**Hand-over after the visit: five-axis bench robot that engraves pencils**

The customer runs name-engraving counters in shops. They own the machines, keep their own technicians and pay for every repair. They want 1,000 arms a year. Each works eight hours a day in a dry, heated room.

**The work**
- The arm carries their pencil air grinder (16 mm barrel, 6 bar) and, later, other tools. Payload is 1.2 kg including the tool, centred up to 75 mm in front of the flange.
- Tool flange to ISO 9409-1-31.5-4-M5.
- The flange must reach at least 430 mm from the vertical axis, and the arm must swing at least 130° to each side, to a tray on either hand.
- Every axis turns at 60°/s or faster.
- The burr must return to within 0.5 mm, or the lettering looks doubled.

**The place**
- The bench plate is 300 × 200 mm, with four M8 threads at 205 × 140 mm. The foot must stay on it.
- Two people carry the arm in: 22 kg at most, with the grinder.
- Power comes from a separate 24 V drive cabinet.

**People and repairs**
- Staff change pencils beside the arm. It must not drop when power fails, and the elbow must not trap a finger (ISO 13854, 25 mm).
- Technicians want to change any worn drive part with hand tools, without unbolting the arm from the bench.

**Money and our shop**
The selling price is to be about €9,500 without cabinet and grinder, so the arm should cost us no more than €4,800. We are a small foundry and machine shop. We cut no gears, and our moulders accept one slide in a tool at most.

The designer's answer:

## What the stretched arm weighs on its joints

The five axes asked for are enough, because a spinning burr need not be turned about its own line. I take 250 mm from shoulder to elbow, 160 mm to the wrist and 72 mm to the flange: 482 mm of reach.

The worst case is the arm held level at full stretch, all day. The payload then sits 482 + 75 = 557 mm out and gives 1.2 × 9.81 × 0.557 = 6.6 N m at the shoulder. With the links, whose masses are still estimates, the total is about 17.3 N m. At the elbow it is about 7 N m.

## Choices that shape the arm

| Question | Chosen | Rejected, at the brief's limits |
|---|---|---|
| Elbow drive | In the body, working the forearm through a crank and link | At the elbow: motor, reducer and brake weigh 1.1 kg and add 1.1 × 9.81 × 0.25 = 2.7 N m. The shoulder would hold 20 N m; its motor gives 17 |
| Reduction | Bought strain wave sets | Planetary heads with 0.1° of play: 0.9 mm at the burr, 535 mm out |
| Waist cables | Two loops outside, behind the body | Along the axis: two 8.3 mm looms need 16.6 mm, but the reducer's cup has a 16 mm bore with its clamp in it |
| Large housings | Aluminium castings | Iron: the base holds about 0.8 litre of metal, so iron adds 3.6 kg and the arm passes 22 kg. Milled from solid: the body needs a 251 × 162 × 179 mm block of 20 kg, which the cost aim rules out |

The link also relieves the shoulder. The elbow's reducer is held by the body, so its 7 N m goes there directly and the shoulder motor holds about 10 N m.

## Five drives, two types of motor

The cost aim favours repetition: three axes each get the same 30 W motor and size 20 reducer, and the wrist's two each get an 11 W motor and a size 14 set. Belts trim the ratios at shoulder, elbow and pitch. Rated torque is motor torque × ratio × 0.7; speed is 2,000 rpm (3,000 at the wrist) over the ratio.

| Axis | Needed, N m | Ratio | Rated, N m | Speed, °/s | Main bearings |
|---|---|---|---|---|---|
| Waist | 9.5 (an estimated 0.9 kg m² to 2.1 rad/s in 0.2 s; for so short a time the motor may give its peak, 25) | 100 | 10 | 120 | Crossed roller, 24.3 kN |
| Shoulder | 10 | 170 | 17 | 71 | Two thin ball bearings, 11.4 kN, 94 mm apart |
| Elbow | 7 | 110 | 11 | 109 | Two 6001 ball bearings at the joint; crossed roller, 10.6 kN, at the crank; needles in the link |
| Pitch | 2.0 | 180 | 4.4 | 100 | Two thin ball bearings, 3.4 kN, 43 mm apart |
| Roll | 1.2 (payload 100 mm off axis) | 110 | 2.7 | 163 | Preloaded pair, 2.6 kN |

The reducers are rated at 40 and 5.4 N m. Peak motor torque is 2.5 times rated, which exceeds this at shoulder, pitch and roll, so the cabinet limits those currents to 4.2, 0.85 and 1.4 A. That leaves 17 × 4.2 / 1.8 = 39.7 N m, 4.4 × 0.85 / 0.7 = 5.3 N m and 2.7 × 1.4 / 0.7 = 5.4 N m.

## The link at the ends of its travel

Crank and forearm lever are both 30 mm long. At either end of the elbow's range the link pulls on only 30 × sin 35° = 17.2 mm. Peak torque of 27 N m makes 1.6 kN. If the brake is forced to slip, 0.5 × 100 = 50 N m makes 2.9 kN. The link's neck is 6 × 10 mm, so it sees 2,900 / 60 = 48 MPa, or about 145 MPa with a notch factor of 3 at its shoulders; 6061-T6 yields at 240 MPa. Its needle bearings run on hardened pins.

## Keeping the arm up, and fingers out

Shoulder and elbow each have a 0.5 N m spring-applied brake. It sits on the reducer's input shaft, not on the motor, so it also holds if the belt breaks. Through 100 to 1 it holds 50 N m, more than the reducer's rated 40; the shoulder needs 10 and the elbow 7. The wrist has no brakes, to save mass and cost; at the pitch that saving cannot stand.

A steel guard wraps the forearm's round end. The link and harness pass it in slots that leave 8 mm. The upper arm's lower cover stops short, so that 27 mm remains to the forearm even when it is folded against its stop. Outside, the gap is too small: the forearm's side covers pass the upper arm's ears at 18 mm and close to 11 mm from its underside at the stop.

Waist, shoulder, elbow and pitch meet polyurethane-padded stops 2° beyond their range. At the waist, 25 N m on a pin at 46 mm is 543 N, or 2.7 MPa on average over a 10 × 20 mm pad. An arm at full speed adds ½ × 0.9 × 2.1² = 2 J, and the round pin meets only a strip of the pad: the force and pressure of that blow must be worked out before release.

## Making a thousand a year

| Pieces | Material | Process, and what it asks |
|---|---|---|
| Base, body, upper arm, forearm | A356 | Gravity die casting: 1.5° draft, 3° where die halves shut on each other; seats machined |
| Shoulder, motor and side covers | ABS | Injection moulding: 2 to 2.5 mm walls; no slides, as the cross holes are drilled afterwards |
| Arm, forearm and wrist covers; elbow guard | 5052; DC01 steel | Laser cut and bent: no press tools to pay for |
| Housings, hubs, caps | 6061; 7075 at the thin pitch housing; C45 at shoulder reducers and waist hub | Turned |
| Shafts, tool flange, clamps | C45 | Turned, then drilled or milled |
| Link pins | 16MnCr5 | Turned, case-hardened, ground |
| Crank, elbow stop; link | 42CrMo4; 6061 | Laser cut from plate, then bored, reamed or tapped; the link's neck is milled |
| Bottom plate, connector panel, motor plates, switch brackets | DC01 and S235 steel | Laser cut; the brackets are bent |
| Wrist housing, stop block, tool holder | 6061 | Milled |
| Pads and buffers | Polyurethane | Cut from strip, cord and tube |

We cut no gears, so the reducers are bought, as are motors, brakes, belts, pulleys, bearings, seals and switches.

## Wires and air

Power and signals enter by separate plugs at the rear. Each waist loop is 425 mm of thin robot cable in loose spiral wrap. One harness follows the upper arm past the elbow to a small board in the forearm. The wrist's wires make one open turn round the pitch axis. No wire crosses the roll joint; the grinder's 5 mm hose hangs outside, strapped to the upper arm.

## Building and repairing it

The waist drive goes into the base first, then the body. Wrist, forearm and upper arm are joined on the bench and lowered between the body's cheeks. The two reducer housings slide in from the sides and become the shoulder's trunnions. Reducers, motors, belts and brakes follow from outside, so they come off the same way once the covers are removed. The arm must rest on a support before a brake is taken off.

## Against the brief

| Target | Verdict |
|---|---|
| 1.2 kg at 75 mm | Met on calculated torque: of the joints that hold weight, the elbow comes closest to its limit, with 7 of 11 N m; link masses still to be weighed |
| Flange ISO 9409-1-31.5-4-M5; 16 mm grinder | Met: four M5 on 31.5 mm, 20 mm pilot, 5 mm dowel hole; holder reamed to 16 mm |
| Reach 430 mm | Met, 482 mm |
| Swing ±130° | Met, ±150°. One corner stays barred: near the ends, an upper arm lower than about 17° below level pushes the cable loops |
| 60°/s | Met at rated motor speed for each axis alone; slowest is the shoulder, 71°/s. When shoulder and elbow turn the same way, their speeds together may not pass 109°/s, as the elbow's motor follows both. Two at 60°/s need 120, so that case is missed: the elbow needs a 1 to 1 belt drive (120°/s, 10 N m), or the customer must agree to 109, which we have still to ask |
| 0.5 mm return | To be tested. One waist count is 2π × 535 / 80,000 = 0.04 mm; gear and belt stretch are unknown |
| Foot on 300 × 200 mm, M8 pattern | Met, 248 × 172 mm |
| 22 kg | Met by estimate, 19.25 kg with grinder |
| 24 V cabinet | Met: motors and brakes are 24 V types, and the highest peak, 4.5 A, is within the plug's 5 A |
| Eight hours a day | Not shown: the life of motors, reducers, belts and waist cables, and the motors' heat under the covers, have to be worked out |
| No drop without power | Met at shoulder and elbow, missed at the pitch. The unbraked pitch and roll may give way: to be tested. Before release the pitch needs a spring-applied brake on its input shaft, under a deeper side cover; its torque, its seat beyond the belt pulley and its two wires through the arm harness have still to be worked out. The roll has no room for one: a load centred on its axis cannot turn it, the grinder's 85 g, some 26 mm off it, pull with only 0.02 N m, and the manual, still to be written, must bar off-centre tools that do |
| Elbow finger gaps | Missed: 27 mm at the lower cover, but only 11 mm between the forearm's side covers and the upper arm's underside at the stop. Before release the side covers must be cut back until 25 mm remains everywhere; their rear posts, the forearm's M8 socket and a corner of the pitch motor's plate stand in that strip and must make way. New places for posts and socket, and a plate whose screws still lie under the shorter cover, have still to be worked out |
| Repair on the bench | Met. The pressed-in joint bearings need a press, so we sell the parts that carry them as spares with bearings fitted: both shoulder hubs (the left one with crank shaft and lapped spacer), the wrist and roll housings, and the forearm with link and crank. The elbow's pressed-in caps come out with hammer and punch. The waist drive lifts out in its housing once arm and body are off, as its 70 mm motor flange passes the base's 84 mm hole. Its motor leads are unplugged with the deck's cable glands loosened and the connector panel drawn back 45 mm. The farthest plug is then 152 mm behind the motor and 66 mm aside, so a lead needs √(152² + 66²) = 166 mm: 120 mm would hold the panel shut, and they have 170 mm. The waist switch's lead is long enough to follow. The roll motor needs the tool drum off |
| €4,800 | Not costed. Shared motors and reducers, castings and untooled sheet covers serve it. Suppliers' prices and our own shop hours, at 1,000 arms a year, have yet to be added up |

The model does not yet include the two changes still to be worked out above: it still has the uncut forearm side covers, with the parts that must make way for the gap, and it lacks the pitch brake and its deeper side cover. Its elbow belt drive is still 20 to 22 teeth, not 1 to 1.

Other trade-offs: the roll has no hard stop, so a flange turned by hand past 180° without power must be turned back by hand. Programs must keep wrist and tool off the base. The emergency stop must also shut the air valve, which is outside the arm.

design.py (build123d, millimetres) builds the pieces and their assembly, and ends with product, the parts list, where each made piece names the folder of its shop programs. Its other words: bodies: what moves as one, the first standing still; joins: how the copies of a body hold; joints: a tree, each at 0 in the pose drawn; stops: copies that meet at the end of a range; loops: pins that close a linkage; couples: gears, screws, belts and cables; order: each copy with the way it comes from, and how far; show: about six seconds of the product at work; stands: false if it is held, hung or bolted down; mounted: what a wall, door or bench holds; bends: pressed aside as the other moves; yearly: how many are made in a year; spec: the ratings, loads, sizes and flows of such a product; drives: what moves each axis; tools: tool points with their payload; harnesses: wires and cables with their ends, holds and runs, cut to length. Part 1 of 4:

FILE: design.py
"""Five-axis bench robot with DC servo motors and strain wave reducers, carrying a pencil grinder."""
import math
from collections import namedtuple
from functools import cache

from build123d import *


# ---------------------------------------------------------------- axes and pose
SHOULDER_Z, ARM_L, FORE_L, FLANGE_X = 300, 250, 160, 72
SHOULDER_A, ELBOW_A, PITCH_A = 59, -103, 40
WAIST_RANGE, SHOULDER_RANGE, ELBOW_RANGE, PITCH_RANGE, ROLL_RANGE = (-150, 150), (-30, 100), (-110, 0), (-90, 90), (-180, 180)
OVERRUN = 2  # waist, shoulder, elbow and pitch meet a padded stop this far past each end of their range
CRANK_R, LEVER_A, LINK_Y = 30, 145, 3  # parallelogram that works the elbow; the link's eye just fills the forearm's round end

GROUND = Location()
SHOULDER = Pos(0, 0, SHOULDER_Z)
ARM = SHOULDER * Rot(0, -SHOULDER_A, 0)
FORE = ARM * Pos(ARM_L, 0, 0) * Rot(0, -ELBOW_A, 0)
PITCH = FORE * Pos(FORE_L, 0, 0)
WRIST = PITCH * Rot(0, -PITCH_A, 0)
RIGHT, LEFT, FRONT = Rot(90, 0, 0), Rot(-90, 0, 0), Plane.YZ.location  # z points out of that face
FLIP = Rot(0, 180, 0)
ROLL = WRIST * FRONT

# ---------------------------------------------------------------- shop sizes and hole patterns
DRAFT, STOCK, EDGE, FIT, PRESS, SNUG = 1.5, 1.5, 0.5, 0.02, 0.03, 0.02  # draft, machining stock, lead-in chamfer, play of a pilot, interference, m5 bearing seat
NIP, SHIM = 0.2, 0.5  # a crossed roller bearing stands this proud of its seat, so that its clamp ring squeezes it; nominal thickness of a picked shim
SLOPE = math.tan(math.radians(DRAFT))
SHUT_OFF = 3  # lean of an opening in which the halves of a die or mould shut on each other
THREAD = {2: 0.4, 2.5: 0.45, 3: 0.5, 4: 0.7, 5: 0.8, 6: 1, 8: 0.5, 20: 1.5, 45: 0.75}  # M8, M20 and M45 are fine threads
UP, DOWN = (Align.CENTER, Align.CENTER, Align.MIN), (Align.CENTER, Align.CENTER, Align.MAX)
CUT = Mode.SUBTRACT

# places: the mouths, z out of the face; kind: drill, tap, ream, blind tap, blind ream; head, sink: counterbore, or countersink if sink is 0
Holes = namedtuple("Holes", "places d depth kind head sink", defaults=("drill", 0, 0))
# start: z of the first face; outside, inside: (diameter, z at which it ends); grooves: (diameter, from, to)
Turned = namedtuple("Turned", "start outside inside grooves", defaults=((), ()))


def polar(r, angle):
    return r * math.cos(math.radians(angle)), r * math.sin(math.radians(angle))


def spots(points, z, on=GROUND, under=False):
    return [on * Pos(x, y, z) * (FLIP if under else GROUND) for x, y in points]


def circle(pcd, count, first=0):
    return [polar(pcd / 2, first + 360 * k / count) for k in range(count)]


def corners(dx, dy, x=0, y=0):
    return [(x + i * dx / 2, y + j * dy / 2) for i, j in ((-1, -1), (1, -1), (1, 1), (-1, 1))]


def both_sides(points, y):
    return spots(points, y, RIGHT) + spots([(x, -z) for x, z in points], y, LEFT)


# ---------------------------------------------------------------- bought drive parts
Reducer = namedtuple("Reducer", "od w pcd n first pd cup boss boss_h bore boss_pcd boss_n boss_hole hub hub_h shaft")
LARGE = Reducer(70, 7.5, 62, 12, 15, 50.8, 21.3, 32, 4.3, 16, 24, 8, 5.5, 20.9, 12.2, 8)  # size 20, output by eight M5
SMALL = Reducer(50, 6, 44, 6, 30, 35.6, 11, 23, 3, 11, 17, 6, 3.5, 14.6, 10, 5)  # size 14, short cup
SPLINE_HOLES = {r: circle(r.pcd, r.n, r.first) for r in (LARGE, SMALL)}
BOSS_HOLES = {r: circle(r.boss_pcd, r.boss_n) for r in (LARGE, SMALL)}
CUP_THREAD = (5, 10, "blind tap")
Motor = namedtuple("Motor", "d length encoder pilot pilot_h pcd screw shaft shaft_l leads collar")  # collar: a shoulder on the shaft, (diameter, z at which it ends)
LARGE_MOTOR = Motor(50, 70, 18, 22, 2, 38, 4, 8, 25, (-46, -61), None)
SMALL_MOTOR = Motor(28, 54, 10, 14, 1.5, 21, 2.5, 5, 20, (-29,), (7, 6))
MOTOR_HOLES = {m: circle(m.pcd, 4, 45) for m in (LARGE_MOTOR, SMALL_MOTOR)}
FLAT = 0.5  # depth of the flats that set screws and brake hubs drive on
Bearing = namedtuple("Bearing", "bore od w land")
B683, B685, B686, B688 = Bearing(3, 7, 3, 4.3), Bearing(5, 11, 5, 6.9), Bearing(6, 13, 5, 8.2), Bearing(8, 16, 5, 10.6)
B6001, B6808, B6812 = Bearing(12, 28, 8, 17.1), Bearing(40, 52, 7, 45.6), Bearing(60, 78, 10, 68.6)
WAIST_BEARING, CRANK_BEARING, ROLL_BEARING = Bearing(60, 90, 13, 74), Bearing(40, 65, 10, 52), Bearing(45, 55, 6, 48.6)
NEEDLE_BEARING_BORE = 10  # shaft diameter, inside the needles
NEEDLE_BEARING_OD = 14  # outside diameter, once pressed in
NEEDLE_BEARING_L = 10  # width
NEEDLE_BEARING_NEEDLE = 1.5  # needle diameter
NEEDLE_BEARING_N = 18  # needles
NEEDLE_BEARING_WALL = 0.5  # cup wall
Belt = namedtuple("Belt", "pitch length motor_teeth teeth centres")
SHOULDER_BELT, ELBOW_BELT, PITCH_BELT = Belt(3, 285, 20, 34, 101.8), Belt(3, 267, 20, 22, 102), Belt(2, 200, 20, 36, 71.8)
TOOTH = {3: (0.38, 0.8, 1.15, 2), 2: (0.25, 0.38, 0.7, 1.3)}  # by pitch: land, back, tooth depth, tooth width
BELT_W, PULLEY_W, PULLEY_RIM, PULLEY_HUB = 6, 8.6, 0.8, 6
BRAKE_D, BRAKE_FLANGE, BRAKE_PCD, BRAKE_L, BRAKE_T, BRAKE_POST = 44, 58, 52, 16, 2.5, 15
SWITCH_T, SWITCH_HOLES, SWITCH_TIP = 5.8, [(-3.25, 0), (3.25, 0)], (5, 7.5)
# The waist and roll switches stand on a carrier, which slides 0.6 each way under its two screws.
CARRIER_T, CARRIER_W, CARRIER_NOSE, CARRIER_BACK, CARRIER_SCREWS = 2.5, 27, 3.5, 3.4, [(-9.5, 0), (9.5, 0)]
CARRIER_HOLES = Holes(spots(SWITCH_HOLES, CARRIER_T), 2, CARRIER_T, "tap")
KEY_HOLE = 11  # through the wall before each of the other three switches, so that a straight key reaches both its screws in the finished joint
LINK_CLIP = (9, 18.5, 1.1)  # DIN 6799: groove, outside, thickness
PAD_L, PAD_W, PAD_T = 20, 10, 5  # polyurethane pads of the waist and elbow stops

# ---------------------------------------------------------------- base
FOOT_X, FOOT_L, FOOT_W, FOOT_H, FOOT_R = -52.5, 248, 172, 16, 16
DECK_Z, DECK_T, BASE_WALL = 149, 8, 5.5
COLUMN_LOW, COLUMN_TOP = (63, 138, 20), (58, 116, 14)  # front radius, length behind the axis, rear corner radius
PLATE_Z, PLATE_T, PLATE_OUTLINE = 5, 1.5, (67, 144, 20)  # bottom plate
WELL_D, LEDGE_Z, LEDGE_T, LEDGE_BORE = 107, 127, 11, 84  # seat of the waist housing
PANEL_X, PANEL_Z, PANEL_W, PANEL_H, PANEL_T = -140, 55, 84, 68, 1.5  # connector panel
PANEL = Plane((PANEL_X, 0, PANEL_Z), x_dir=(0, -1, 0), z_dir=(-1, 0, 0)).location
PANEL_PAD_Y, PANEL_PAD_ROOT, PANEL_PAD_Z = PANEL_W / 2 + 4, 10, PANEL_Z + PANEL_H / 2 + 3  # the pad that it lies on: half width, from z, to z
WINDOW = (66, 60, 4.5)  # behind the panel
SIDE_SCREW_Z = 66
COLUMN_LEAN = (COLUMN_LOW[0] - COLUMN_TOP[0]) / (DECK_Z - FOOT_H)
COLUMN_SIDE = Pos(COLUMN_LOW[0] - COLUMN_LEAN * (SIDE_SCREW_Z - FOOT_H), 0, SIDE_SCREW_Z) * Rot(0, 90 - math.degrees(math.atan(COLUMN_LEAN)), 0)
STOP_R, STOP_A, STOP_PIN_D, STOP_PIN_L = 46, WAIST_RANGE[1] + OVERRUN, 10, 50  # a pin under the body meets a padded wedge on the deck
STOP_H, STOP_FLANK, STOP_REAR = 23, (-5, 22), -78  # the wedge's flank, measured from its pad
STOP_PADS = [Rot(0, 0, s * STOP_A) * Pos(STOP_R, s * (STOP_PIN_D / 2 + PAD_T), DECK_Z + STOP_H / 2) * side for s, side in ((-1, RIGHT), (1, LEFT))]
WAIST_CARRIER = Rot(0, 0, 145) * Pos(57.1, 0, DECK_Z) * Rot(0, 0, 90)
WAIST_BOLTS, PLATE_SCREWS, PANEL_SCREWS, STOP_SCREWS = circle(98, 8, 22.5), corners(105, 123, FOOT_X), corners(76, 54), [(-68, -14), (-68, 14)]
BASE_HOLES = dict(
    feet=Holes(spots(corners(205, 140, FOOT_X), FOOT_H), 9, FOOT_H, "drill", 14, 1),
    waist=Holes(spots(WAIST_BOLTS, LEDGE_Z), 4, LEDGE_T + 0.5, "tap"),
    glands=Holes(spots([(-96, -30), (-96, 30)], DECK_Z), 20, DECK_T + 0.5, "tap"),
    stop=Holes(spots(STOP_SCREWS, DECK_Z), 5, DECK_T + 0.5, "tap"),
    switch=Holes(spots(CARRIER_SCREWS, 0, WAIST_CARRIER), 2, 6.5, "blind tap"),
    lead=Holes(spots([(-64, 42)], DECK_Z), 8, DECK_T + 0.5),
    plate=Holes(spots(PLATE_SCREWS, PLATE_Z, under=True), 4, 8, "blind tap"),
    panel=Holes(spots(PANEL_SCREWS, 0, PANEL), 3, 6, "blind tap"),
    sides=Holes([p * COLUMN_SIDE for s in (-1, 1) for p in (Pos(-95, 0, 0) * Rot(0, 0, 90 * s), Rot(0, 0, 70 * s))], 4, BASE_WALL + 1, "tap"),  # for fittings; screws plug them
)
BOARD_T, BOARD_R = 1.6, 4
BASE_BOARD, BODY_BOARD, FORE_BOARD = (64, 58), (100, 52), (48, 30)
BASE_BOARD_HOLES, BODY_BOARD_HOLES, FORE_BOARD_HOLES = corners(56, 50), corners(90, 42), [(-20, 0), (20, 0)]
Dsub = namedtuple("Dsub", "x flange screws shell")
POWER_DSUB, SIGNAL_DSUB = Dsub(-17, 39.2, 33.3, 25.2), Dsub(17, 53, 47, 39)  # IEC 60807-3, shell sizes A and B
DSUB_W, DSUB_SHELL, PANEL_POST, PANEL_POST_D, HOOD_L, HOOD_W, MAIN_CABLE_D = 12.5, 8.4, 8, 5.4, 50, 16, 9
GLAND_L, LOOM_D, LOOM_L = 27, 8.3, 425

# ---------------------------------------------------------------- waist drive
WAIST_BEARING_Z, WAIST_CUP_Z, BODY_Z = 130, 123, 178
WAIST_TOP_Z, WAIST_SPLINE_Z = WAIST_BEARING_Z + WAIST_BEARING.w, WAIST_CUP_Z - LARGE.cup
WAIST_RIM_Z, HUB_STEP_Z = WAIST_TOP_Z - NIP, WAIST_BEARING_Z + NIP
WAIST_HOUSING = Turned(WAIST_SPLINE_Z - 11, ((LEDGE_BORE - FIT, LEDGE_Z), (WELL_D - 1, WAIST_RIM_Z)),
                       ((LARGE.od, WAIST_SPLINE_Z), (54, 121), (74, 128), (80, WAIST_BEARING_Z), (WAIST_BEARING.od, WAIST_RIM_Z)))
WAIST_HOUSING_HOLES = [Holes(spots(WAIST_BOLTS, WAIST_RIM_Z), 4.5, WAIST_RIM_Z - LEDGE_Z), Holes(spots(SPLINE_HOLES[LARGE], WAIST_SPLINE_Z, under=True), 3, 6, "blind tap")]
OUTER_CLAMP = Turned(WAIST_TOP_Z, ((WELL_D - 1, WAIST_TOP_Z + 3.5),), ((80, WAIST_TOP_Z + 3.5),))
OUTER_CLAMP_HOLES = Holes(spots(WAIST_BOLTS, WAIST_TOP_Z + 3.5), 4.5, 3.5)
HUB_SCREWS, BODY_BOLTS, BODY_DOWEL, HUB_PILOT = circle(50, 8), circle(60, 6, -10), [polar(30, 20)], 40
INNER_CLAMP = Turned(WAIST_BEARING_Z - 5, ((69, WAIST_BEARING_Z),), ((36, WAIST_BEARING_Z),))
INNER_CLAMP_HOLES = Holes(spots(HUB_SCREWS, WAIST_BEARING_Z - 5, under=True), 4.5, 5, "drill", 9)
WAIST_HUB = Turned(WAIST_CUP_Z, ((35.9, HUB_STEP_Z), (WAIST_BEARING.bore, WAIST_TOP_Z), (69, 145), (78, BODY_Z), (HUB_PILOT - FIT, BODY_Z + 5)),
                   ((LARGE.bore, WAIST_CUP_Z + 4), (0, 140), (26, BODY_Z + 5)))
WAIST_HUB_HOLES = [Holes(spots(BOSS_HOLES[LARGE], WAIST_CUP_Z, under=True), *CUP_THREAD), Holes(spots(HUB_SCREWS, HUB_STEP_Z, under=True), 4, 8.5, "blind tap"),
                   Holes(spots(BODY_BOLTS, BODY_Z), 6, 11.5, "blind tap"), Holes(spots(BODY_DOWEL, BODY_Z), 5 - FIT, 8, "blind ream")]

# ---------------------------------------------------------------- pieces on the reducers, z from the circular spline's seat
LARGE_CLAMP_Z, SMALL_CLAMP_Z, CAP_Z, PITCH_CAP_Z, MOTOR_FLANGE_Z = -14, -6.5, 18.5, 12, 20.2
CAP_BEARING_Z, PITCH_BEARING_Z, PULLEY_Z, PITCH_PULLEY_Z = 13, 10.6, 22.7, 16.8
SEAL_T, SEAL_D, WASHER_T, ORING_SEAT = 3, 12, 1, (55, LARGE.w + 0.8)  # the faces of a circular spline that have no O-ring get liquid gasket
LARGE_CLAMP_BORE, SMALL_CLAMP_BORE = 10.5, 5.5
LARGE_CLAMP = Turned(-LARGE.cup - 3, ((LARGE.bore - FIT, LARGE.boss_h - LARGE.cup), (LARGE.boss + 2, LARGE_CLAMP_Z)), ((LARGE_CLAMP_BORE, LARGE_CLAMP_Z - B686.w - SHIM), (B686.od, LARGE_CLAMP_Z)))
LARGE_CLAMP_HOLES = Holes(spots(BOSS_HOLES[LARGE], LARGE_CLAMP_Z), LARGE.boss_hole, 3)
SMALL_CLAMP = Turned(-SMALL.cup - 2.5, ((SMALL.bore - FIT, SMALL.boss_h - SMALL.cup), (SMALL.boss, SMALL_CLAMP_Z)), ((SMALL_CLAMP_BORE, SMALL_CLAMP_Z - B683.w - SHIM), (B683.od, SMALL_CLAMP_Z)))
SMALL_CLAMP_HOLES = Holes(spots(BOSS_HOLES[SMALL], SMALL_CLAMP_Z), 3.4, 1.5)
MOTOR_FLANGE = Turned(LARGE.w, ((LARGE.od - FIT, MOTOR_FLANGE_Z),), (ORING_SEAT, (26, CAP_BEARING_Z), (SEAL_D, CAP_BEARING_Z + SEAL_T), (10, 17.8), (LARGE_MOTOR.pilot, MOTOR_FLANGE_Z)))
MOTOR_FLANGE_HOLES = [Holes(spots(SPLINE_HOLES[LARGE], MOTOR_FLANGE_Z), 3.4, MOTOR_FLANGE_Z - LARGE.w), Holes(spots(MOTOR_HOLES[LARGE_MOTOR], ORING_SEAT[1], under=True), 4.5, 12, "drill", 8.5, 5.7)]
REDUCER_CAP = Turned(LARGE.w, ((LARGE.od - FIT, CAP_Z), (22, CAP_Z + SEAL_T)), (ORING_SEAT, (26, CAP_BEARING_Z), (B688.od, CAP_BEARING_Z + B688.w), (SEAL_D, CAP_Z + SEAL_T)))
REDUCER_CAP_HOLES = [Holes(spots(SPLINE_HOLES[LARGE], CAP_Z), 3.4, CAP_Z - LARGE.w, "drill", 6, 3), Holes(spots(circle(BRAKE_PCD, 3), CAP_Z), 3, 6, "blind tap")]
INPUT_SHAFT = Turned(LARGE_CLAMP_Z - B686.w, ((B686.bore, LARGE_CLAMP_Z), (LARGE.shaft, LARGE.hub_h), (10, CAP_BEARING_Z), (LARGE.shaft, 43)), (), ((7, -0.95, 0),))
INPUT_SHAFT_FLATS = ((7.8, 11.9), (23.5, 43))
PITCH_CAP = Turned(SMALL.w, ((SMALL.od - FIT, PITCH_CAP_Z), (22, 16.4)), ((16, PITCH_BEARING_Z), (B685.od, PITCH_BEARING_Z + B685.w), (9, 16.4)))
SIDE_COVER_SCREWS = [(-94, 0), (19, 0)]  # from the pitch axis
PITCH_CAP_HOLES = [Holes(spots(SPLINE_HOLES[SMALL], PITCH_CAP_Z), 3.4, 6), Holes(spots(SIDE_COVER_SCREWS[1:], PITCH_CAP_Z), 3, 6, "tap")]
PITCH_SHAFT = Turned(SMALL_CLAMP_Z - B683.w, ((B683.bore, SMALL_CLAMP_Z), (4.2, -5), (SMALL.shaft, SMALL.hub_h), (6.6, PITCH_BEARING_Z), (SMALL.shaft, 24.5)), (), ((4, -0.75, 0),))
PITCH_SHAFT_FLATS = ((5.7, 9.8), (18.5, 24.5))

# ---------------------------------------------------------------- body
FLOOR_Z, SHELF_Z, SHELF_T, TAIL_WALL_Z, BODY_SEAT = 200, 271, 5, 332, 82
BOWL_LOW, BOWL_TOP, BOWL_WALL, BODY_FRONT, BODY_Y, GAP_Y, CHEEK_R, CHEEK_Y = 73, 88, 8, 58, 72, 54, 57, 68
BODY_MOUTH = [(64, 57), (40, 48)]  # x, half width on the floor: it eases the inner front edges of the cheeks for the die
TAIL_PLAN = [(-46, 66), (-62, 81), (-147, 81), (-176, 54)]  # motor frame
TAIL_ROOM, BOARD_WINDOW = [(-54, 48), (-66, 71), (-143, 71), (-166, 50)], (-185, -155, 39)
MOTOR_X, MOTOR_RISE, MOTOR_Y, MOTOR_PLATE, MOTOR_PLATE_T = -102, 3, 78, (82, 52), 3
MOTOR_SLOTS, MOTOR_TRAVEL = corners(68, 38), 3
SPLINE_Y, HOUSING_D, HOUSING_FLANGE, HOUSING_Y = 61, 76, 98, 73  # reducer housings
HOUSING_PCD = 88
HOUSING_SCREWS = circle(HOUSING_PCD, 8, 22.5)
COVER_T, RING_R, RING_Y, BOSS_R, COVER_Y = 2.5, 67.5, 88, 47, 114
COVER_FILLET = 1.5  # in the corners between the walls of a shoulder cover
TAIL_R, TAIL_TOP, TAIL_LOW, TAIL_RISE, NOTCH_Z = 196, 42, -40, 2, -26  # heights from the shoulder axis; the underside rises toward the rear
MOTOR_COVER_FRONT, MOTOR_COVER_SCREW, MOTOR_COVER_POST = -59, -156, 60  # a cover of its own between the shoulder covers
RIB_T, RING_RIBS, MOTOR_RIBS, MOTOR_RIB_X = 1.6, (20, 55, 100, 135), (-50, -42, 42, 50), (-160, -66)  # ribs in the covers: angles, places in y, span
UNDERSIDE = [SHOULDER * Pos(0, s * GAP_Y, TAIL_LOW) * Rot(0, TAIL_RISE, 0) * Rot(s * DRAFT, 0, 0) for s in (-1, 1)]
COVER_SCREWS = [spots([(-88, s * 11), (-140, s * 11)], 0, on, True) for s, on in zip((-1, 1), UNDERSIDE)]
REAR_SCREW = Pos(-TAIL_R, 0, SHOULDER_Z + TAIL_LOW) * Rot(0, DRAFT, 0) * Pos(0, 0, 17) * Rot(0, -90, 0)
LUG_X, LUG_L, LUG_H = COVER_T - TAIL_R + (SHELF_Z - SHOULDER_Z - TAIL_LOW) * SLOPE, 12, 11  # the lug that takes this screw
BODY_BOARD_SEAT = Pos(TAIL_PLAN[-1][0], 0, SHELF_Z) * Rot(0, DRAFT, 0) * Pos(0, 0, 35) * FRONT
BRACKET_T, BRACKET_W, BRACKET_H, BRACKET_FOOT, BRACKET_SCREWS = 1.5, 19, 28.5, 14, [(-4.5, -9.5), (4.5, -9.5)]
SWITCH_LYING = Plane((0, 0, 25), x_dir=(-1, 0, 0), z_dir=(0, 1, 0)).location  # the two seats on a switch bracket
SWITCH_STANDING = Plane((-6, 0, 14), x_dir=(0, 0, -1), z_dir=(0, 1, 0)).location
BRACKET_SLOT, NUT_PLATE, NUT_PLATE_T = (1.6, 2.2), (13, 6, 1.5), 3  # a switch is set in its slots, travel and width, and clamped to a nut plate
NUT_PLATE_HOLES = Holes(spots(SWITCH_HOLES, NUT_PLATE_T), 2, NUT_PLATE_T, "tap")
BRACKET_FOOT_HOLES = Holes(spots(BRACKET_SCREWS, BRACKET_T), 3.6, BRACKET_T)
SHOULDER_BRACKET = Pos(5, 39, FLOOR_Z)
BODY_TIE = Pos(-91, -3, SHELF_Z + SHELF_T) * Rot(0, 0, -20)
GROOVE_R, GROOVE_W, GROOVE_DEPTH, SHOULDER_PIN = 57, 9, 7, (8, 26)  # shoulder stop: a pin under each trunnion runs in a groove of the arm, between two buffers
BODY_HOLES = dict(
    hub=Holes(spots(BODY_BOLTS, BODY_Z, under=True), 6.6, FLOOR_Z - BODY_Z),
    dowel=Holes(spots(BODY_DOWEL, BODY_Z, under=True), 5, FLOOR_Z - BODY_Z, "ream"),
    stop=Holes(spots([(STOP_R, 0)], BODY_Z, under=True), STOP_PIN_D - FIT, FLOOR_Z - BODY_Z, "ream"),
    bracket=Holes(spots(BRACKET_SCREWS, 0, SHOULDER_BRACKET), 3, 6, "blind tap"),
    key=Holes([SHOULDER_BRACKET * SWITCH_LYING * Pos(0, 0, BODY_Y - SHOULDER_BRACKET.position.Y)], KEY_HOLE, BODY_Y - GAP_Y),
    glands=Holes(spots([(-143, -26), (-143, 26)], SHELF_Z, under=True), 20, SHELF_T, "tap"),
    post=Holes(spots([(MOTOR_COVER_SCREW, 0)], SHELF_Z, under=True), 4, SHELF_T, "tap"),
    tie=Holes([BODY_TIE], 3, SHELF_T, "tap"),
    covers=Holes([p * Pos(0, 0, -COVER_T) for side in COVER_SCREWS for p in side], 4, 12, "tap"),
    rear=Holes([REAR_SCREW * Pos(0, 0, -COVER_T)], 3, 6.5, "blind tap"),
    board=Holes(spots(BODY_BOARD_HOLES, 0, BODY_BOARD_SEAT, True), 3, 11, "tap"),
    housings=Holes(both_sides([(x, SHOULDER_Z + z) for x, z in HOUSING_SCREWS], CHEEK_Y), 4, 13, "tap"),
    pins=Holes(both_sides([(0, SHOULDER_Z - GROOVE_R)], BODY_Y), SHOULDER_PIN[0] - FIT, BODY_Y - GAP_Y, "ream"),
    plates=Holes(both_sides([(MOTOR_X + x, SHOULDER_Z + MOTOR_RISE + z) for x, z in MOTOR_SLOTS], MOTOR_Y), 4, 9.5, "tap"),
)
MOTOR_PLATE_HOLES = Holes(spots(MOTOR_HOLES[LARGE_MOTOR], MOTOR_PLATE_T), 4.5, MOTOR_PLATE_T)

# ---------------------------------------------------------------- upper arm
ARM_Y, DRUM_R, ARM_R, EAR_R, ARM_ROUND, ARM_BLEND = 52, 64, 45, 40, 2, 10
ARM_TAPER = math.degrees(math.asin((ARM_R - EAR_R) / ARM_L))
DRUM_ROOM, BEAM_ROOM, EAR_ROOM, EAR_RELIEF = (-80, 60, 38), (71, 151, 45.5), (200, 310, 36.5), (161, 225, 46)  # from x, to x, half width
WEB_Z, WEB_T, RIB_GAP = -21.8, 5, (-22, 32)
HUB_D, HUB_FLANGE, HUB_Y, HUB_BOLTS = 84, 106, 47, circle(94, 6, 30)
OUTPUT_Y, ARM_BEARING_Y = SPLINE_Y - LARGE.cup, ARM_Y - B6812.w
BUFFER_A = 2 * math.degrees(math.asin((GROOVE_W + SHOULDER_PIN[0]) / 4 / GROOVE_R))
GROOVE_ENDS = (270 - SHOULDER_RANGE[1] - OVERRUN - BUFFER_A, 270 - SHOULDER_RANGE[0] + OVERRUN + BUFFER_A)
SHEET_T, ARM_COVER_W, ARM_COVER_SLOT, EDGING_T = 1, 100, (-18, -8), 1  # inside its edging the harness slot is too narrow for a finger
TOP_COVER, LOW_COVER = Rot(0, 0, 180) * Rot(0, -ARM_TAPER, 0), FLIP * Rot(0, -ARM_TAPER, 0)
Wrap = namedtuple("Wrap", "length end screws slot side lip")  # straight length, then angles round the drum; lip: the fold at the elbow end
# The top cover's hem stands 2 off the elbow guard; the lower cover's rounded end stays 25 off the folded forearm, as ISO 13854 asks for a finger
TOP_WRAP, LOW_WRAP = Wrap(224, 87, 81, -5, -1, ((-180, SHEET_T), 6)), Wrap(159, 90, 81, 28, 1, ((-90, 3), 16))
ARM_COVER_SCREWS, DRUM_SCREW_Y, ARM_COVER_LIP_W = corners(90, 76, -111), 42, 72
ARM_COVER_HOLES = {w: Holes(spots(ARM_COVER_SCREWS, ARM_R + SHEET_T) + spots([(0, -DRUM_SCREW_Y), (0, DRUM_SCREW_Y)], DRUM_R + SHEET_T, Rot(0, w.screws, 0)), 3.4, 1.5) for w in (TOP_WRAP, LOW_WRAP)}
TAB_W, TAB_SCREWS = 12, [(-235, -44), (-235, 44)]  # two tabs hold the top cover down beside its hem
TAB_HOLES = Holes(spots(TAB_SCREWS, ARM_R + SHEET_T), 3.4, SHEET_T)
ANVIL_X, ANVIL_Y, ANVIL_T, ANVIL_SCREWS = (34, 124), (-5, 17), 8, [(84, 6), (116, 6)]  # elbow stop: a padded tongue on the web, between the crank's two horns
ANVIL_PADS = [Pos(ANVIL_X[0] + 1 + PAD_L / 2, ANVIL_Y[1] - PAD_W / 2, z) * Rot(0, 0, 90) * face for z, face in ((WEB_Z + ANVIL_T, GROUND), (WEB_Z, FLIP))]
ELBOW_BRACKET = Pos(68, 11, WEB_Z + ANVIL_T)
ANVIL_HOLES = [Holes(spots(ANVIL_SCREWS, ANVIL_T), 5, ANVIL_T, "tap"), Holes(spots(BRACKET_SCREWS, -WEB_Z, ELBOW_BRACKET), 3, ANVIL_T, "tap")]
HARNESS_Y = -16  # where the arm harness crosses the elbow
ARM_TIES = spots([(82, -12), (136, HARNESS_Y)], WEB_Z)
ARM_HOLES = dict(
    hubs=Holes(both_sides(HUB_BOLTS, HUB_Y), 4, 9.5, "tap"),
    covers=Holes([on * p * Pos(0, 0, -SHEET_T) for on, w in ((TOP_COVER, TOP_WRAP), (LOW_COVER, LOW_WRAP)) for p in ARM_COVER_HOLES[w].places]
                 + spots(TAB_SCREWS, ARM_R, TOP_COVER), 3, 6, "blind tap"),
    key=Holes([ELBOW_BRACKET * SWITCH_STANDING * Pos(0, 0, ARM_Y - ELBOW_BRACKET.position.Y)], KEY_HOLE, ARM_Y - RIB_GAP[1]),
    web=Holes(ARM_TIES, 3, WEB_T, "tap"),
    anvil=Holes(spots(ANVIL_SCREWS, WEB_Z - WEB_T, under=True), 5.5, WEB_T),
)
TRUNNION_D, TRUNNION_COLLAR = B6812.bore - FIT / 2, 66  # g5: the load stands still on the inner ring, which slides on
REDUCER_HOUSING = Turned(ARM_BEARING_Y + 0.3, ((TRUNNION_D, ARM_Y + SHIM), (TRUNNION_COLLAR, ARM_Y + 1.2), (HOUSING_D - FIT, CHEEK_Y), (HOUSING_FLANGE, HOUSING_Y)), ((53, SPLINE_Y), (LARGE.od, HOUSING_Y)))
REDUCER_HOUSING_HOLES = [Holes(spots(HOUSING_SCREWS, HOUSING_Y), 4.5, HOUSING_Y - CHEEK_Y), Holes(spots(SPLINE_HOLES[LARGE], SPLINE_Y), 3, 5.4, "blind tap"),
                         Holes(spots(circle(HOUSING_PCD, 2), HOUSING_Y), 4, HOUSING_Y - CHEEK_Y, "tap")]  # the last two jack the housing out
HUB_HOLES = Holes(spots(HUB_BOLTS, ARM_Y), 4.5, ARM_Y - HUB_Y, "drill", 9)
SHOULDER_HUB = Turned(25, ((38, 30), (HUB_D - FIT, HUB_Y), (HUB_FLANGE - 1.2, ARM_Y)), ((0, OUTPUT_Y - 4), (LARGE.bore, OUTPUT_Y), (73, ARM_BEARING_Y), (B6812.od - SNUG, ARM_Y)))
OUTPUT_HOLES = Holes(spots(BOSS_HOLES[LARGE], OUTPUT_Y), *CUP_THREAD)
CRANK_Y, CRANK_T, CRANK_HUB_R, HORN_R, CRANK_PILOT, PIN_D = 9, 8, 24, 56, 16, 12
CRANK_SCREWS, CRANK_DOWEL, SMALL_DOWEL = circle(30, 6, 30), [(-15, 0)], (4, 10)
CRANK_BEARING_Y, CRANK_COLLAR, CRANK_HUB_D, CRANK_HUB_BORE, CRANK_CLAMP_T, CRANK_CLAMP_SCREWS = 21, 47, 82, 58, 3, circle(73, 8)
CRANK_SEAT_Y = CRANK_BEARING_Y + CRANK_BEARING.w
CRANK_HUB = Turned(CRANK_BEARING_Y + NIP, ((CRANK_HUB_D, 35), *SHOULDER_HUB.outside[1:]), ((CRANK_BEARING.od, CRANK_SEAT_Y), (CRANK_HUB_BORE, 39), *SHOULDER_HUB.inside[2:]))
CRANK_HUB_HOLES = [HUB_HOLES, Holes(spots(CRANK_CLAMP_SCREWS, CRANK_HUB.start, under=True), 3, 8, "blind tap")]
CRANK_CLAMP = Turned(CRANK_BEARING_Y - CRANK_CLAMP_T, ((CRANK_HUB_D, CRANK_BEARING_Y),), ((CRANK_HUB_BORE, CRANK_BEARING_Y),))
CRANK_CLAMP_HOLES = Holes(spots(CRANK_CLAMP_SCREWS, CRANK_CLAMP.start, under=True), 3.4, CRANK_CLAMP_T, "drill", 6.7)
# The crank spacer is lapped to suit its bearing and shaft, and stands 0.01 to 0.02 proud of the shaft's face:
# so the crank squeezes the inner ring against the collar, and still seats flat on that face
SPACER_NIP = 0.02
CRANK_FACE_Y = CRANK_Y + CRANK_T + SPACER_NIP
CRANK_RELIEF = (CRANK_PILOT - 0.6, CRANK_FACE_Y - 2, CRANK_FACE_Y)  # at the root of the pilot, for the square edge of the crank's bore
CRANK_SHAFT = Turned(CRANK_Y + 3, ((CRANK_PILOT - FIT, CRANK_FACE_Y), (CRANK_BEARING.bore, CRANK_SEAT_Y), (CRANK_COLLAR, OUTPUT_Y)), SHOULDER_HUB.inside[:2], (CRANK_RELIEF,))
CRANK_SHAFT_HOLES = [OUTPUT_HOLES, Holes(spots(CRANK_SCREWS, CRANK_FACE_Y, under=True), 5, 8.3, "blind tap"),
                     Holes(spots(CRANK_DOWEL, CRANK_FACE_Y, under=True), SMALL_DOWEL[0] - FIT, 6.5, "blind ream")]
CRANK_HOLES = [Holes(spots(CRANK_SCREWS, CRANK_T), 5.5, CRANK_T, "drill", 9, 5),
               *[Holes(spots(points, CRANK_T), d, CRANK_T, "ream") for points, d in ((CRANK_DOWEL, SMALL_DOWEL[0]), ([(0, 0)], CRANK_PILOT), ([(CRANK_R, 0)], PIN_D))]]
LINK_H, LINK_T, LINK_EYE_R, LINK_PLAY = 10, NEEDLE_BEARING_L, 11, 0.2
NECK_T, NECK_L = 6, 72  # the link is thinner where it passes the elbow guard
LINK_IN, LINK_OUT = LINK_Y - LINK_T / 2 - LINK_PLAY, LINK_Y + LINK_T / 2 + LINK_PLAY
CLIP_Y = LINK_IN - LINK_CLIP[2]
CLIP_GROOVE = ((LINK_CLIP[0], CLIP_Y - 0.05, LINK_IN),)
CRANK_PIN = Turned(LINK_IN - 3.5, ((NEEDLE_BEARING_BORE, LINK_OUT), (PIN_D + PRESS, CRANK_Y + CRANK_T)), (), CLIP_GROOVE)  # both pins are picked to their needles, for 0.005 of play at most

# ---------------------------------------------------------------- forearm
FORE_Y, FORE_R, CHEEK_END_R, FORE_ROUND = 34, 42, 33, 1
FORE_TAPER = math.degrees(math.asin((FORE_R - CHEEK_END_R) / FORE_L))
FORE_ROOM = [(-60, 24), (20, 24), (28, 26.3), (210, 26.3)]  # x, half width
FORE_FLOOR_Z, FORE_FLOOR_X = -29, (24, 121.7)
FORE_BORE, ELBOW_CAP_Y, ELBOW_CAP_D, ELBOW_SLEEVE, ELBOW_SHAFT_Y = 23, 48, 20, 16, 44  # elbow shaft and its flush caps
ELBOW_SHAFT = Turned(-ELBOW_SHAFT_Y, ((B6001.bore, ELBOW_SHAFT_Y),))
ELBOW_SHAFT_HOLES = Holes(spots([(0, 0)], ELBOW_SHAFT_Y) + spots([(0, 0)], -ELBOW_SHAFT_Y, under=True), 4, 9.5, "blind tap")
ELBOW_CAP = Turned(FORE_Y + SHIM, ((ELBOW_SLEEVE + PRESS, ELBOW_CAP_Y), (ELBOW_CAP_D - 0.2, ARM_Y)), ((B6001.bore, ELBOW_SHAFT_Y), (0, ARM_Y)))
ELBOW_CAP_HOLES = Holes(spots([(0, 0)], ARM_Y), 4.5, ARM_Y - ELBOW_SHAFT_Y, "drill", 9)
LEVER = polar(CRANK_R, LEVER_A)
LINK_PIN = Turned(0.5 - FORE_Y, ((NEEDLE_BEARING_BORE, LINK_OUT), (PIN_D + PRESS, FORE_Y)), (), CLIP_GROOVE)
PITCH_MOTOR_X, PITCH_PLATE, PITCH_PLATE_T, PITCH_SLOTS = FORE_L - PITCH_BELT.centres, (32, 48), 2, [(0, -19.5), (0, 19.5)]
PITCH_SPLINE_Y, PITCH_HOUSING_D, PITCH_FLANGE_R, PITCH_FLANGE_Y, PITCH_LUG, PITCH_SCREWS = 32, 53, 27.5, 40, (38, 34), [(-31, -11), (-31, 11)]
JOURNAL_Y, JOURNAL_SCREWS = 39, circle(48, 3, 60)
WRIST_Y, WRIST_R = 25, 31.5
WRIST_BEARING_Y = WRIST_Y - B6808.w
PITCH_HOUSING = Turned(WRIST_BEARING_Y + 0.3, ((B6808.bore, WRIST_Y), (44, 26), (PITCH_HOUSING_D - FIT, FORE_Y), (2 * PITCH_LUG[0], PITCH_FLANGE_Y)), ((36.6, PITCH_SPLINE_Y), (SMALL.od, PITCH_FLANGE_Y)))
PITCH_HOUSING_HOLES = [Holes(spots(PITCH_SCREWS, PITCH_FLANGE_Y), 4.5, PITCH_FLANGE_Y - FORE_Y), Holes(spots(SPLINE_HOLES[SMALL], PITCH_SPLINE_Y), 3, 7.2, "tap")]
JOURNAL_D, JOURNAL_SEAT = 43, FORE_Y + SHIM  # the flange lies on a shim, picked to leave the wrist 0 to 0.02 of end play
PITCH_JOURNAL = Turned(WRIST_BEARING_Y + 0.3, ((B6808.bore, WRIST_Y), (JOURNAL_D - FIT, JOURNAL_SEAT), (2 * PITCH_FLANGE_R, JOURNAL_Y)), ((32, JOURNAL_Y),))
PITCH_JOURNAL_HOLES = [Holes(spots(JOURNAL_SCREWS, JOURNAL_Y), 3.4, JOURNAL_Y - JOURNAL_SEAT), Holes(spots(SIDE_COVER_SCREWS[1:], JOURNAL_Y), 3, 6, "blind tap")]
SIDE_COVER_Y, SIDE_COVER_T, SIDE_COVER_R, SIDE_COVER_SEAT, SIDE_COVER_VENT = 60, 2, (28, 30.5), 54, (-13, 14, 5)  # vent: x, length, height
THIN_T, FORE_COVER_L, FORE_COVER_LIP, SEAM_SCREW = 0.8, 120, 6.4, [(-5, 0)]
FORE_COVER = Rot(0, 0, 180) * Rot(0, -FORE_TAPER, 0)
FORE_COVER_HOLES = Holes(both_sides([(-37, FORE_R - 3.2), (-115, FORE_R - 3.2)], FORE_Y + THIN_T), 2.9, THIN_T)
SEAM_HOLE = Holes(spots(SEAM_SCREW, FORE_R + THIN_T), 3.4, THIN_T)
# The elbow guard shuts the forearm's round end from the cover's seam to the floor, so that it lies under the arm's top cover at every angle.
# Its slots, (from y, to y, angle past the seam), are too narrow for a finger
GUARD_W, GUARD_TAB, GUARD_TAIL, GUARD_KINK, GUARD_END = 2 * (FORE_Y - FORE_ROUND), (12, 50), 35, 2, 180 + 2 * FORE_TAPER
LINK_SLOT, HARNESS_SLOT, EDGED_TAIL = (-LINK_Y - 4, 4 - LINK_Y, 54), (-HARNESS_Y - 5, 5 - HARNESS_Y, 84), 21
GUARD_SCREWS = [(GUARD_TAIL - 5, y) for y in (-28, (LINK_SLOT[1] + HARNESS_SLOT[0]) / 2, 28)]
GUARD_HOLES = Holes(spots(GUARD_SCREWS, FORE_R + SHEET_T, Rot(0, GUARD_END, 0)), 2.9, SHEET_T)
CLINCH_NUT = Turned(-0.9, ((4.2, 0), (6.3, 1.5)), ((3, 1.5),))
GUARD_NUT_HOLE = Holes(spots(SEAM_SCREW, FORE_R - SHEET_T, under=True), CLINCH_NUT.outside[0][0], SHEET_T)
PITCH_BRACKET = Pos(113.6, -17.1, FORE_FLOOR_Z) * Rot(0, 0, 180)
# pitch stops: the wrist housing's flat top meets a sleeve on a pin between the cheeks, and its underside a pad on the end of the floor
PITCH_PIN, PITCH_SLEEVE_D, PITCH_PAD_L, PITCH_PAD_W, PITCH_STOP_R = (6, 65), 10, 46, 6, 30
PITCH_STOP = (Pos(FORE_L, 0, 0) * Rot(0, -PITCH_RANGE[1] - OVERRUN, 0) * Pos(PITCH_STOP_R, 0, WRIST_R + THIN_T + PITCH_SLEEVE_D / 2)).position
PITCH_PAD = Pos(FORE_FLOOR_X[1], 0, FORE_FLOOR_Z) * Rot(0, 90 + DRAFT, 0) * Pos(PITCH_PAD_W / 2, 0, 0)
FORE_BOARD_POST, FORE_BOARD_SEAT = 6, Pos(57, 0, FORE_FLOOR_Z) * Rot(0, 0, 90)
TIE_POST, FORE_TIES = 25, [Pos(30, HARNESS_Y, FORE_FLOOR_Z), LEFT * Pos(112, -13, FORE_Y)]
FORE_HOLES = dict(
    pin=Holes(spots([(LEVER[0], -LEVER[1])], FORE_Y, LEFT), PIN_D, 11, "ream"),
    pin_end=Holes(spots([(LEVER[0], -LEVER[1])], FORE_Y, LEFT), NEEDLE_BEARING_BORE, 2 * FORE_Y, "ream"),
    stop=Holes(spots([(PITCH_STOP.X, -PITCH_STOP.Z)], FORE_Y, LEFT), PITCH_PIN[0] - FIT, 2 * FORE_Y, "ream"),
    housing=Holes(spots([(FORE_L + x, z) for x, z in PITCH_SCREWS], FORE_Y, RIGHT), 4, 8, "tap"),
    journal=Holes(spots([(FORE_L + x, z) for x, z in JOURNAL_SCREWS], FORE_Y, LEFT) + FORE_TIES[1:], 3, 8, "tap"),
    plate=Holes(spots([(PITCH_MOTOR_X + x, z) for x, z in PITCH_SLOTS], FORE_Y, RIGHT), 3, 8, "tap"),
    posts=Holes(both_sides([(FORE_L + SIDE_COVER_SCREWS[0][0], 0)], FORE_Y), 3, 8, "tap"),
    socket=Holes(spots([(54, 22)], FORE_Y, RIGHT), 8, 8, "tap"),
    wires=Holes(spots([(82, -15)], FORE_Y, LEFT), 16, 8),
    key=Holes([PITCH_BRACKET * SWITCH_STANDING * Pos(0, 0, FORE_Y + PITCH_BRACKET.position.Y)], KEY_HOLE, 8),
    guard=Holes([FORE_COVER * p * Pos(0, 0, -SHEET_T) for p in GUARD_HOLES.places], 2.5, 6, "blind tap"),
    cover=Holes([FORE_COVER * p * Pos(0, 0, -THIN_T) for p in FORE_COVER_HOLES.places], 2.5, 8, "tap"),
    floor=Holes(spots(BRACKET_SCREWS, 0, PITCH_BRACKET) + spots(FORE_BOARD_HOLES, 0, FORE_BOARD_SEAT) + FORE_TIES[:1], 3, 12, "tap"),
)

# ---------------------------------------------------------------- wrist and tool, lengths from the pitch axis
WRIST_X, ROLL_MOTOR_X, WRIST_GAP, WRIST_RELIEF, WRIST_WINDOW = 37, 27, 15, (48.5, 0.6), 34
GENERATOR_ROOM, LIP_D, LIP_H, LIP_Y = (28, 5), 56, 3, (4.5, 14)
KEY_SLOT, KEY_SLOT_A, KEY_SLOT_L, SLOT_PLUG = 4, (225, 315), 40, (4.5, 7)  # a way for each of the roll generator's set screws, shut by square cord under the circular spline
ROLL_D, ROLL_BEARING_X, ROLL_SCREWS, ROLL_LEAD, WRIST_COVER_SCREWS = 70, (52, 59.5), corners(36, 50), (0, 27.5), [(20, -20), (20, 20)]
ROLL_REAR_X, ROLL_END_X, ROLL_FRONT_X, ROLL_SPLINE_X = WRIST_X + THIN_T, 67.5, 70, WRIST_X + SMALL.w
ROLL_RIB_X, ROLL_NUT_X = (x + ROLL_BEARING.w for x in ROLL_BEARING_X)
ROLL_WASHER = (2.6, 5, 0.5)  # these and a lip seal keep the gear's grease out of the roll motor
FLUTE_D, FLUTE_DEPTH, FLUTE_N = 8, 1, 24
ROLL_FLUTES = circle(ROLL_D + FLUTE_D - 2 * FLUTE_DEPTH, FLUTE_N, 180 / FLUTE_N)
WRIST_COVER_HOLES = Holes(spots(WRIST_COVER_SCREWS, WRIST_R + THIN_T) + spots(WRIST_COVER_SCREWS, -WRIST_R - THIN_T, under=True), 3.4, THIN_T)
WRIST_TIE_AT = (4, 19.2)
WRIST_TIE = FRONT * Pos(*WRIST_TIE_AT, ROLL_MOTOR_X) * FLIP
WRIST_HOLES = dict(
    output=Holes(spots(BOSS_HOLES[SMALL], PITCH_SPLINE_Y - SMALL.cup, RIGHT), 3, 6, "tap"),
    pilot=Holes(spots([(0, 0)], PITCH_SPLINE_Y - SMALL.cup, RIGHT), SMALL.bore, 6, "ream"),
    spline=Holes(spots(circle(SMALL.pcd, SMALL.n), WRIST_X, FRONT), 3, 7, "blind tap"),
    drum=Holes(spots(ROLL_SCREWS, WRIST_X, FRONT), 3, 8.5, "blind tap"),
    motor=Holes(spots(circle(SMALL_MOTOR.pcd, 4), WRIST_X - GENERATOR_ROOM[1], FRONT), 2.9, 5),
    motor_pilot=Holes(spots([(0, 0)], WRIST_X - GENERATOR_ROOM[1], FRONT), SMALL_MOTOR.pilot, 5, "ream"),
    lead=Holes(spots([ROLL_LEAD], WRIST_X, FRONT), 5, WRIST_X - ROLL_MOTOR_X),
    tie=Holes(spots([WRIST_TIE_AT], WRIST_X, FRONT), 3, WRIST_X - ROLL_MOTOR_X, "tap"),
    cover=Holes([p * Pos(0, 0, -THIN_T) for p in WRIST_COVER_HOLES.places], 3, 6.2, "blind tap"),
)
ROLL_SWITCH_X, ROLL_SWITCH_R, SWITCH_POCKET = 51.5, 29, (33, 30, 2.5)  # pocket: radius, width, corner
ROLL_CARRIER = Pos(0, ROLL_SWITCH_R, ROLL_SWITCH_X) * Rot(180, 0, 0)
# The roll bearings are a matched pair, back to back. The spacer is lapped to the width of the rib between their outer rings,
# and the nut, set with thread-locking compound, clamps the inner rings on it: that gives the pair its ground-in preload
ROLL_SEAT, ROLL_SHOULDER, NUT_SLOT = ROLL_BEARING.od - SNUG, 48, (4, 1)
ROLL_NUT = Turned(ROLL_NUT_X, ((ROLL_SHOULDER, ROLL_NUT_X + 1), (51, ROLL_FRONT_X)), ((ROLL_BEARING.bore - THREAD[ROLL_BEARING.bore], ROLL_FRONT_X),))
ROLL_RELIEF = (ROLL_BEARING.bore - 1.2, ROLL_NUT_X - 1.4, ROLL_NUT_X + 0.1)
ROLL_HOUSING = Turned(ROLL_REAR_X, ((ROLL_D, ROLL_END_X),), ((LIP_D + FIT, ROLL_SWITCH_X), (ROLL_SEAT, ROLL_RIB_X), (52, ROLL_BEARING_X[1]), (ROLL_SEAT, ROLL_END_X)))
ROLL_HOUSING_HOLES = [Holes(spots(ROLL_SCREWS, ROLL_REAR_X, under=True), 3.4, ROLL_END_X - ROLL_REAR_X), Holes(spots(CARRIER_SCREWS, 0, ROLL_CARRIER), 2, 6.5, "blind tap")]
ROLL_RING = Turned(ROLL_END_X, ((ROLL_D, ROLL_FRONT_X),), ((52, ROLL_FRONT_X),))
ROLL_RING_HOLES = Holes(spots(ROLL_SCREWS, ROLL_FRONT_X), 3.4, ROLL_FRONT_X - ROLL_END_X, "drill", 6.7)
ROLL_CUP_X = ROLL_SPLINE_X + SMALL.cup

FLANGE_SCREWS, FLANGE_DOWEL, FLANGE_PILOT, FLANGE_D = circle(31.5, 4, 45), [(15.75, 0)], 20, 40  # ISO 9409-1-31.5-4-M5; the dowel is fast in the adapter and slips into the flange
# The flange's skirt is a cam that holds the roll switch down from home to +180 degrees, so the switch always tells the way home.
# Its carrier is set in the open drum until the lever snaps about the middle of the gentle ramp at 180 degrees, so there the switch keeps the state in which it arrived
CAM_LOW, CAM_HIGH, CAM_FLANK, CAM_RAMP, CAM_TIP_A = 21.6, 23.4, (12, 20), 15, 77  # radii; roll angles of the home flank; half the ramp; where the lever's tip lies
CAM_END_X = ROLL_BEARING_X[0] - 2.5
TOOL_FLANGE = Turned(45.2, ((ROLL_SHOULDER, ROLL_BEARING_X[0]), (ROLL_BEARING.bore, ROLL_FRONT_X), (FLANGE_D, FLANGE_X)),
                     ((36.6, ROLL_CUP_X), (SMALL.bore, ROLL_CUP_X + 3.5), (0, FLANGE_X - 6), (FLANGE_PILOT, FLANGE_X)), (ROLL_RELIEF,))
TOOL_FLANGE_HOLES = [Holes(spots(FLANGE_SCREWS, FLANGE_X), 5, 8, "blind tap"), Holes(spots(FLANGE_DOWEL, FLANGE_X), 5, 7, "blind ream"),
                     Holes(spots(BOSS_HOLES[SMALL], ROLL_CUP_X, under=True), 3, 6.5, "blind tap")]
ADAPTER_L, ADAPTER_W, ADAPTER_T, ADAPTER_PILOT_H = 96, 36, 8, 3
HOLDER_W, HOLDER_H, HOLDER_FOOT, HOLDER_L, HOLDER_SCREWS, GRINDER_D, GRINDER_AT = 24, 18, 6, 60, [(0, -13.5), (0, 13.5)], 16, 45
HOLDER_DOWELS, HOLDER_DOWEL_DEPTH, HOLDER_SLOT_L = [(-8, 0), (8, 0)], 6.5, 5  # the first dowel locates the holder; the second clocks it, in a slot that points to the first
ADAPTER_HOLES = [Holes(spots(FLANGE_SCREWS, ADAPTER_T), 5.5, ADAPTER_T, "drill", 11.2), Holes(spots(FLANGE_DOWEL, ADAPTER_T), 5 - FIT, ADAPTER_T, "ream"), Holes(spots(HOLDER_SCREWS, ADAPTER_T), 4, ADAPTER_T, "tap"),
                 Holes(spots(HOLDER_DOWELS, ADAPTER_T), SMALL_DOWEL[0] - FIT, 6, "blind ream")]
HOLDER_HOLES = [Holes(spots(HOLDER_SCREWS, 0, under=True), 4.5, HOLDER_FOOT), Holes([Pos(0, HOLDER_H / 2, GRINDER_AT) * LEFT], GRINDER_D, HOLDER_H, "ream"), Holes(spots([(0, 4)], HOLDER_L), 4, 8, "tap"),
                Holes(spots(HOLDER_DOWELS[:1], 0, under=True), SMALL_DOWEL[0], HOLDER_DOWEL_DEPTH, "blind ream")]
STRAP_X, STRAP_W, HOSE_D = 165, 9, 5


# ================================================================ shared features
def drill(*patterns):
    """Cuts hole patterns into the piece that is being built."""
    for h in patterns:
        with Locations(*[p * Pos(0, 0, 0.2) for p in h.places]):
            Cylinder(h.d / 2, h.depth + 0.2, align=DOWN, mode=CUT)
            if h.kind == "blind tap":
                Cylinder((h.d - THREAD[h.d]) / 2, h.depth + 0.2 + 2 * THREAD[h.d], align=DOWN, mode=CUT)
            if h.sink:
                Cylinder(h.head / 2, h.sink + 0.2, align=DOWN, mode=CUT)
            elif h.head:
                Cone(h.d / 4, h.head / 2 + 0.2, h.head / 2 + 0.2 - h.d / 4, align=DOWN, mode=CUT)


def bore(places, *steps):
    """Cuts a stepped bore, (diameter, depth) by step, at each place."""
    for d, depth in steps:
        with Locations(*[p * Pos(0, 0, 5) for p in places]):
            Cylinder(d / 2, depth + 5, align=DOWN, mode=CUT)


def contour(start, steps, way):
    """(r, z) corners of a stepped outside (way 1) or inside (way -1), with each open edge chamfered."""
    points, z0 = [], start
    for k, (d, z1) in enumerate(steps):
        rises = [way * (d - steps[j][0]) / 2 if 0 <= j < len(steps) else d / 4 for j in (k - 1, k + 1)]
        a, b = [round(min(EDGE, rise / 3, (z1 - z0) / 3), 1) if d and rise > 0 else 0 for rise in rises]
        points += [(d / 2 - way * a, z0), (d / 2, z0 + a)] if a else [(d / 2, z0)]
        points += [(d / 2, z1 - b), (d / 2 - way * b, z1)] if b else [(d / 2, z1)]
        z0 = z1
    return points


def turn(t):
    """Adds a turned body to the piece that is being built."""
    with BuildSketch(Plane.XZ) as half:
        Polygon(*contour(t.start, t.outside, 1), *contour(t.start, t.inside or ((0, t.outside[-1][1]),), -1)[::-1], align=None)
        for d, z0, z1 in t.grooves:
            with Locations((d / 2, z0)):
                Rectangle(2, z1 - z0, align=(Align.MIN, Align.MIN), mode=CUT)
    revolve(half.sketch, Axis.Z)


def flats(d, spans):
    for z0, z1 in spans:
        with Locations((0, FLAT - d / 2, z0)):
            Box(d, 1, z1 - z0, align=(Align.CENTER, Align.MAX, Align.MIN), mode=CUT)


def flared(sketch, height, angle):
    return Face(sketch.face().outer_wire().offset_2d(height * math.tan(math.radians(angle)), Kind.INTERSECTION))


def drafted(sketch, z0, z1, flare=False, angle=DRAFT):
    """A prism that has this outline at z0 and narrows (or flares) by the draft toward z1."""
    face, height = sketch.face(), abs(z1 - z0)
    if flare:
        face, z0, z1 = flared(face, height, angle), z1, z0
    prism = Solid.extrude_taper(face if face.normal_at().Z > 0 else -face, (0, 0, height), angle)
    return Pos(0, 0, z0) * (prism if z1 > z0 else prism.mirror(Plane.XY))


def opening(sketch, sill, parting, top):
    """A gap in a cast wall: below the parting plane, where the die halves shut on each other, its edges lean more than above."""
    return drafted(sketch, sill, parting, True, SHUT_OFF) + drafted(flared(sketch, parting - sill, SHUT_OFF), parting, top, True)


def slab(x0, x1, half, r, y=0):
    with BuildSketch() as plan:
        with Locations(((x0 + x1) / 2, y)):
            RectangleRounded(abs(x1 - x0), 2 * half, r)
    return plan.sketch


def symmetric(points, r):
    """An outline mirrored about the x axis, with rounded corners."""
    points = points if points[0][0] > points[-1][0] else points[::-1]
    with BuildSketch() as plan:
        Polygon(*points, *[(x, -y) for x, y in points[::-1]], align=None)
        fillet(plan.vertices(), r)
    return plan.sketch


def oval(x0, r0, x1, r1):
    """Two circles on the x axis and their common tangents."""
    a = 90 - math.degrees(math.asin((r0 - r1) / (x1 - x0)))
    (u0, v0), (u1, v1) = polar(r0, a), polar(r1, a)
    with BuildSketch() as plan:
        with BuildLine():
            ThreePointArc((x0 + u0, v0), (x0 - r0, 0), (x0 + u0, -v0))
            Line((x0 + u0, -v0), (x1 + u1, -v1))
            ThreePointArc((x1 + u1, -v1), (x1 + r1, 0), (x1 + u1, v1))
            Line((x1 + u1, v1), (x0 + u0, v0))
        make_face()
    return plan.sketch


def d_outline(sizes, inset=0):
    r, rear, corner = (v - inset for v in sizes)
    with BuildSketch() as plan:
        with BuildLine():
            ThreePointArc((0, -r), (r, 0), (0, r))
            FilletPolyline((0, r), (-rear, r), (-rear, -r), (0, -r), radius=corner)
        make_face()
    return plan.sketch


def strip(start, legs, t):
    """Side view of a bent sheet that sets off along +x; a leg is a length, or (angle, inner radius) with + bending up."""
    at, way, low, high = Vector(*start), Vector(1, 0), [], []
    left = lambda v: Vector(-v.Y, v.X)
    ends = [Edge.make_line(at, at + left(way) * t)]
    for leg in legs:
        if isinstance(leg, tuple):
            angle, r = leg
            centre = at + left(way) * (r + t if angle > 0 else -r)
            for edges, p in ((low, at), (high, at + left(way) * t)):
                edges.append(Edge.make_three_point_arc(*[centre + (p - centre).rotate(Axis.Z, angle * f) for f in (0, 0.5, 1)]))
            at, way = centre + (at - centre).rotate(Axis.Z, angle), way.rotate(Axis.Z, angle)
        else:
            for edges, p in ((low, at), (high, at + left(way) * t)):
                edges.append(Edge.make_line(p, p + way * leg))
            at += way * leg
    return Face(Wire(ends + low + [Edge.make_line(at, at + left(way) * t)] + high[::-1]))


def cast_link(outline, half, height):
    """Adds the blank of an arm link: its side view, drafted both ways from the parting plane z = 0."""
    extrude(RIGHT * outline, amount=half + 10, both=True)
    wide, narrow = half + 1 + height * SLOPE, half + 1 - 10 * SLOPE
    with BuildSketch(Plane.YZ) as end:
        Polygon((wide, 0), (narrow, height + 10), (-narrow, height + 10), (-wide, 0), (-narrow, -height - 10), (narrow, -height - 10), align=None)
    extrude(end.sketch, amount=2 * ARM_L, both=True, mode=Mode.INTERSECT)


def faced_link(outline, half, r):
    """An arm link with its sides milled flat and their edges rounded."""
    with BuildPart() as link:
        extrude(RIGHT * outline, amount=half, both=True)
        fillet(link.faces().filter_by(Axis.Y).edges(), r)
    return link.part
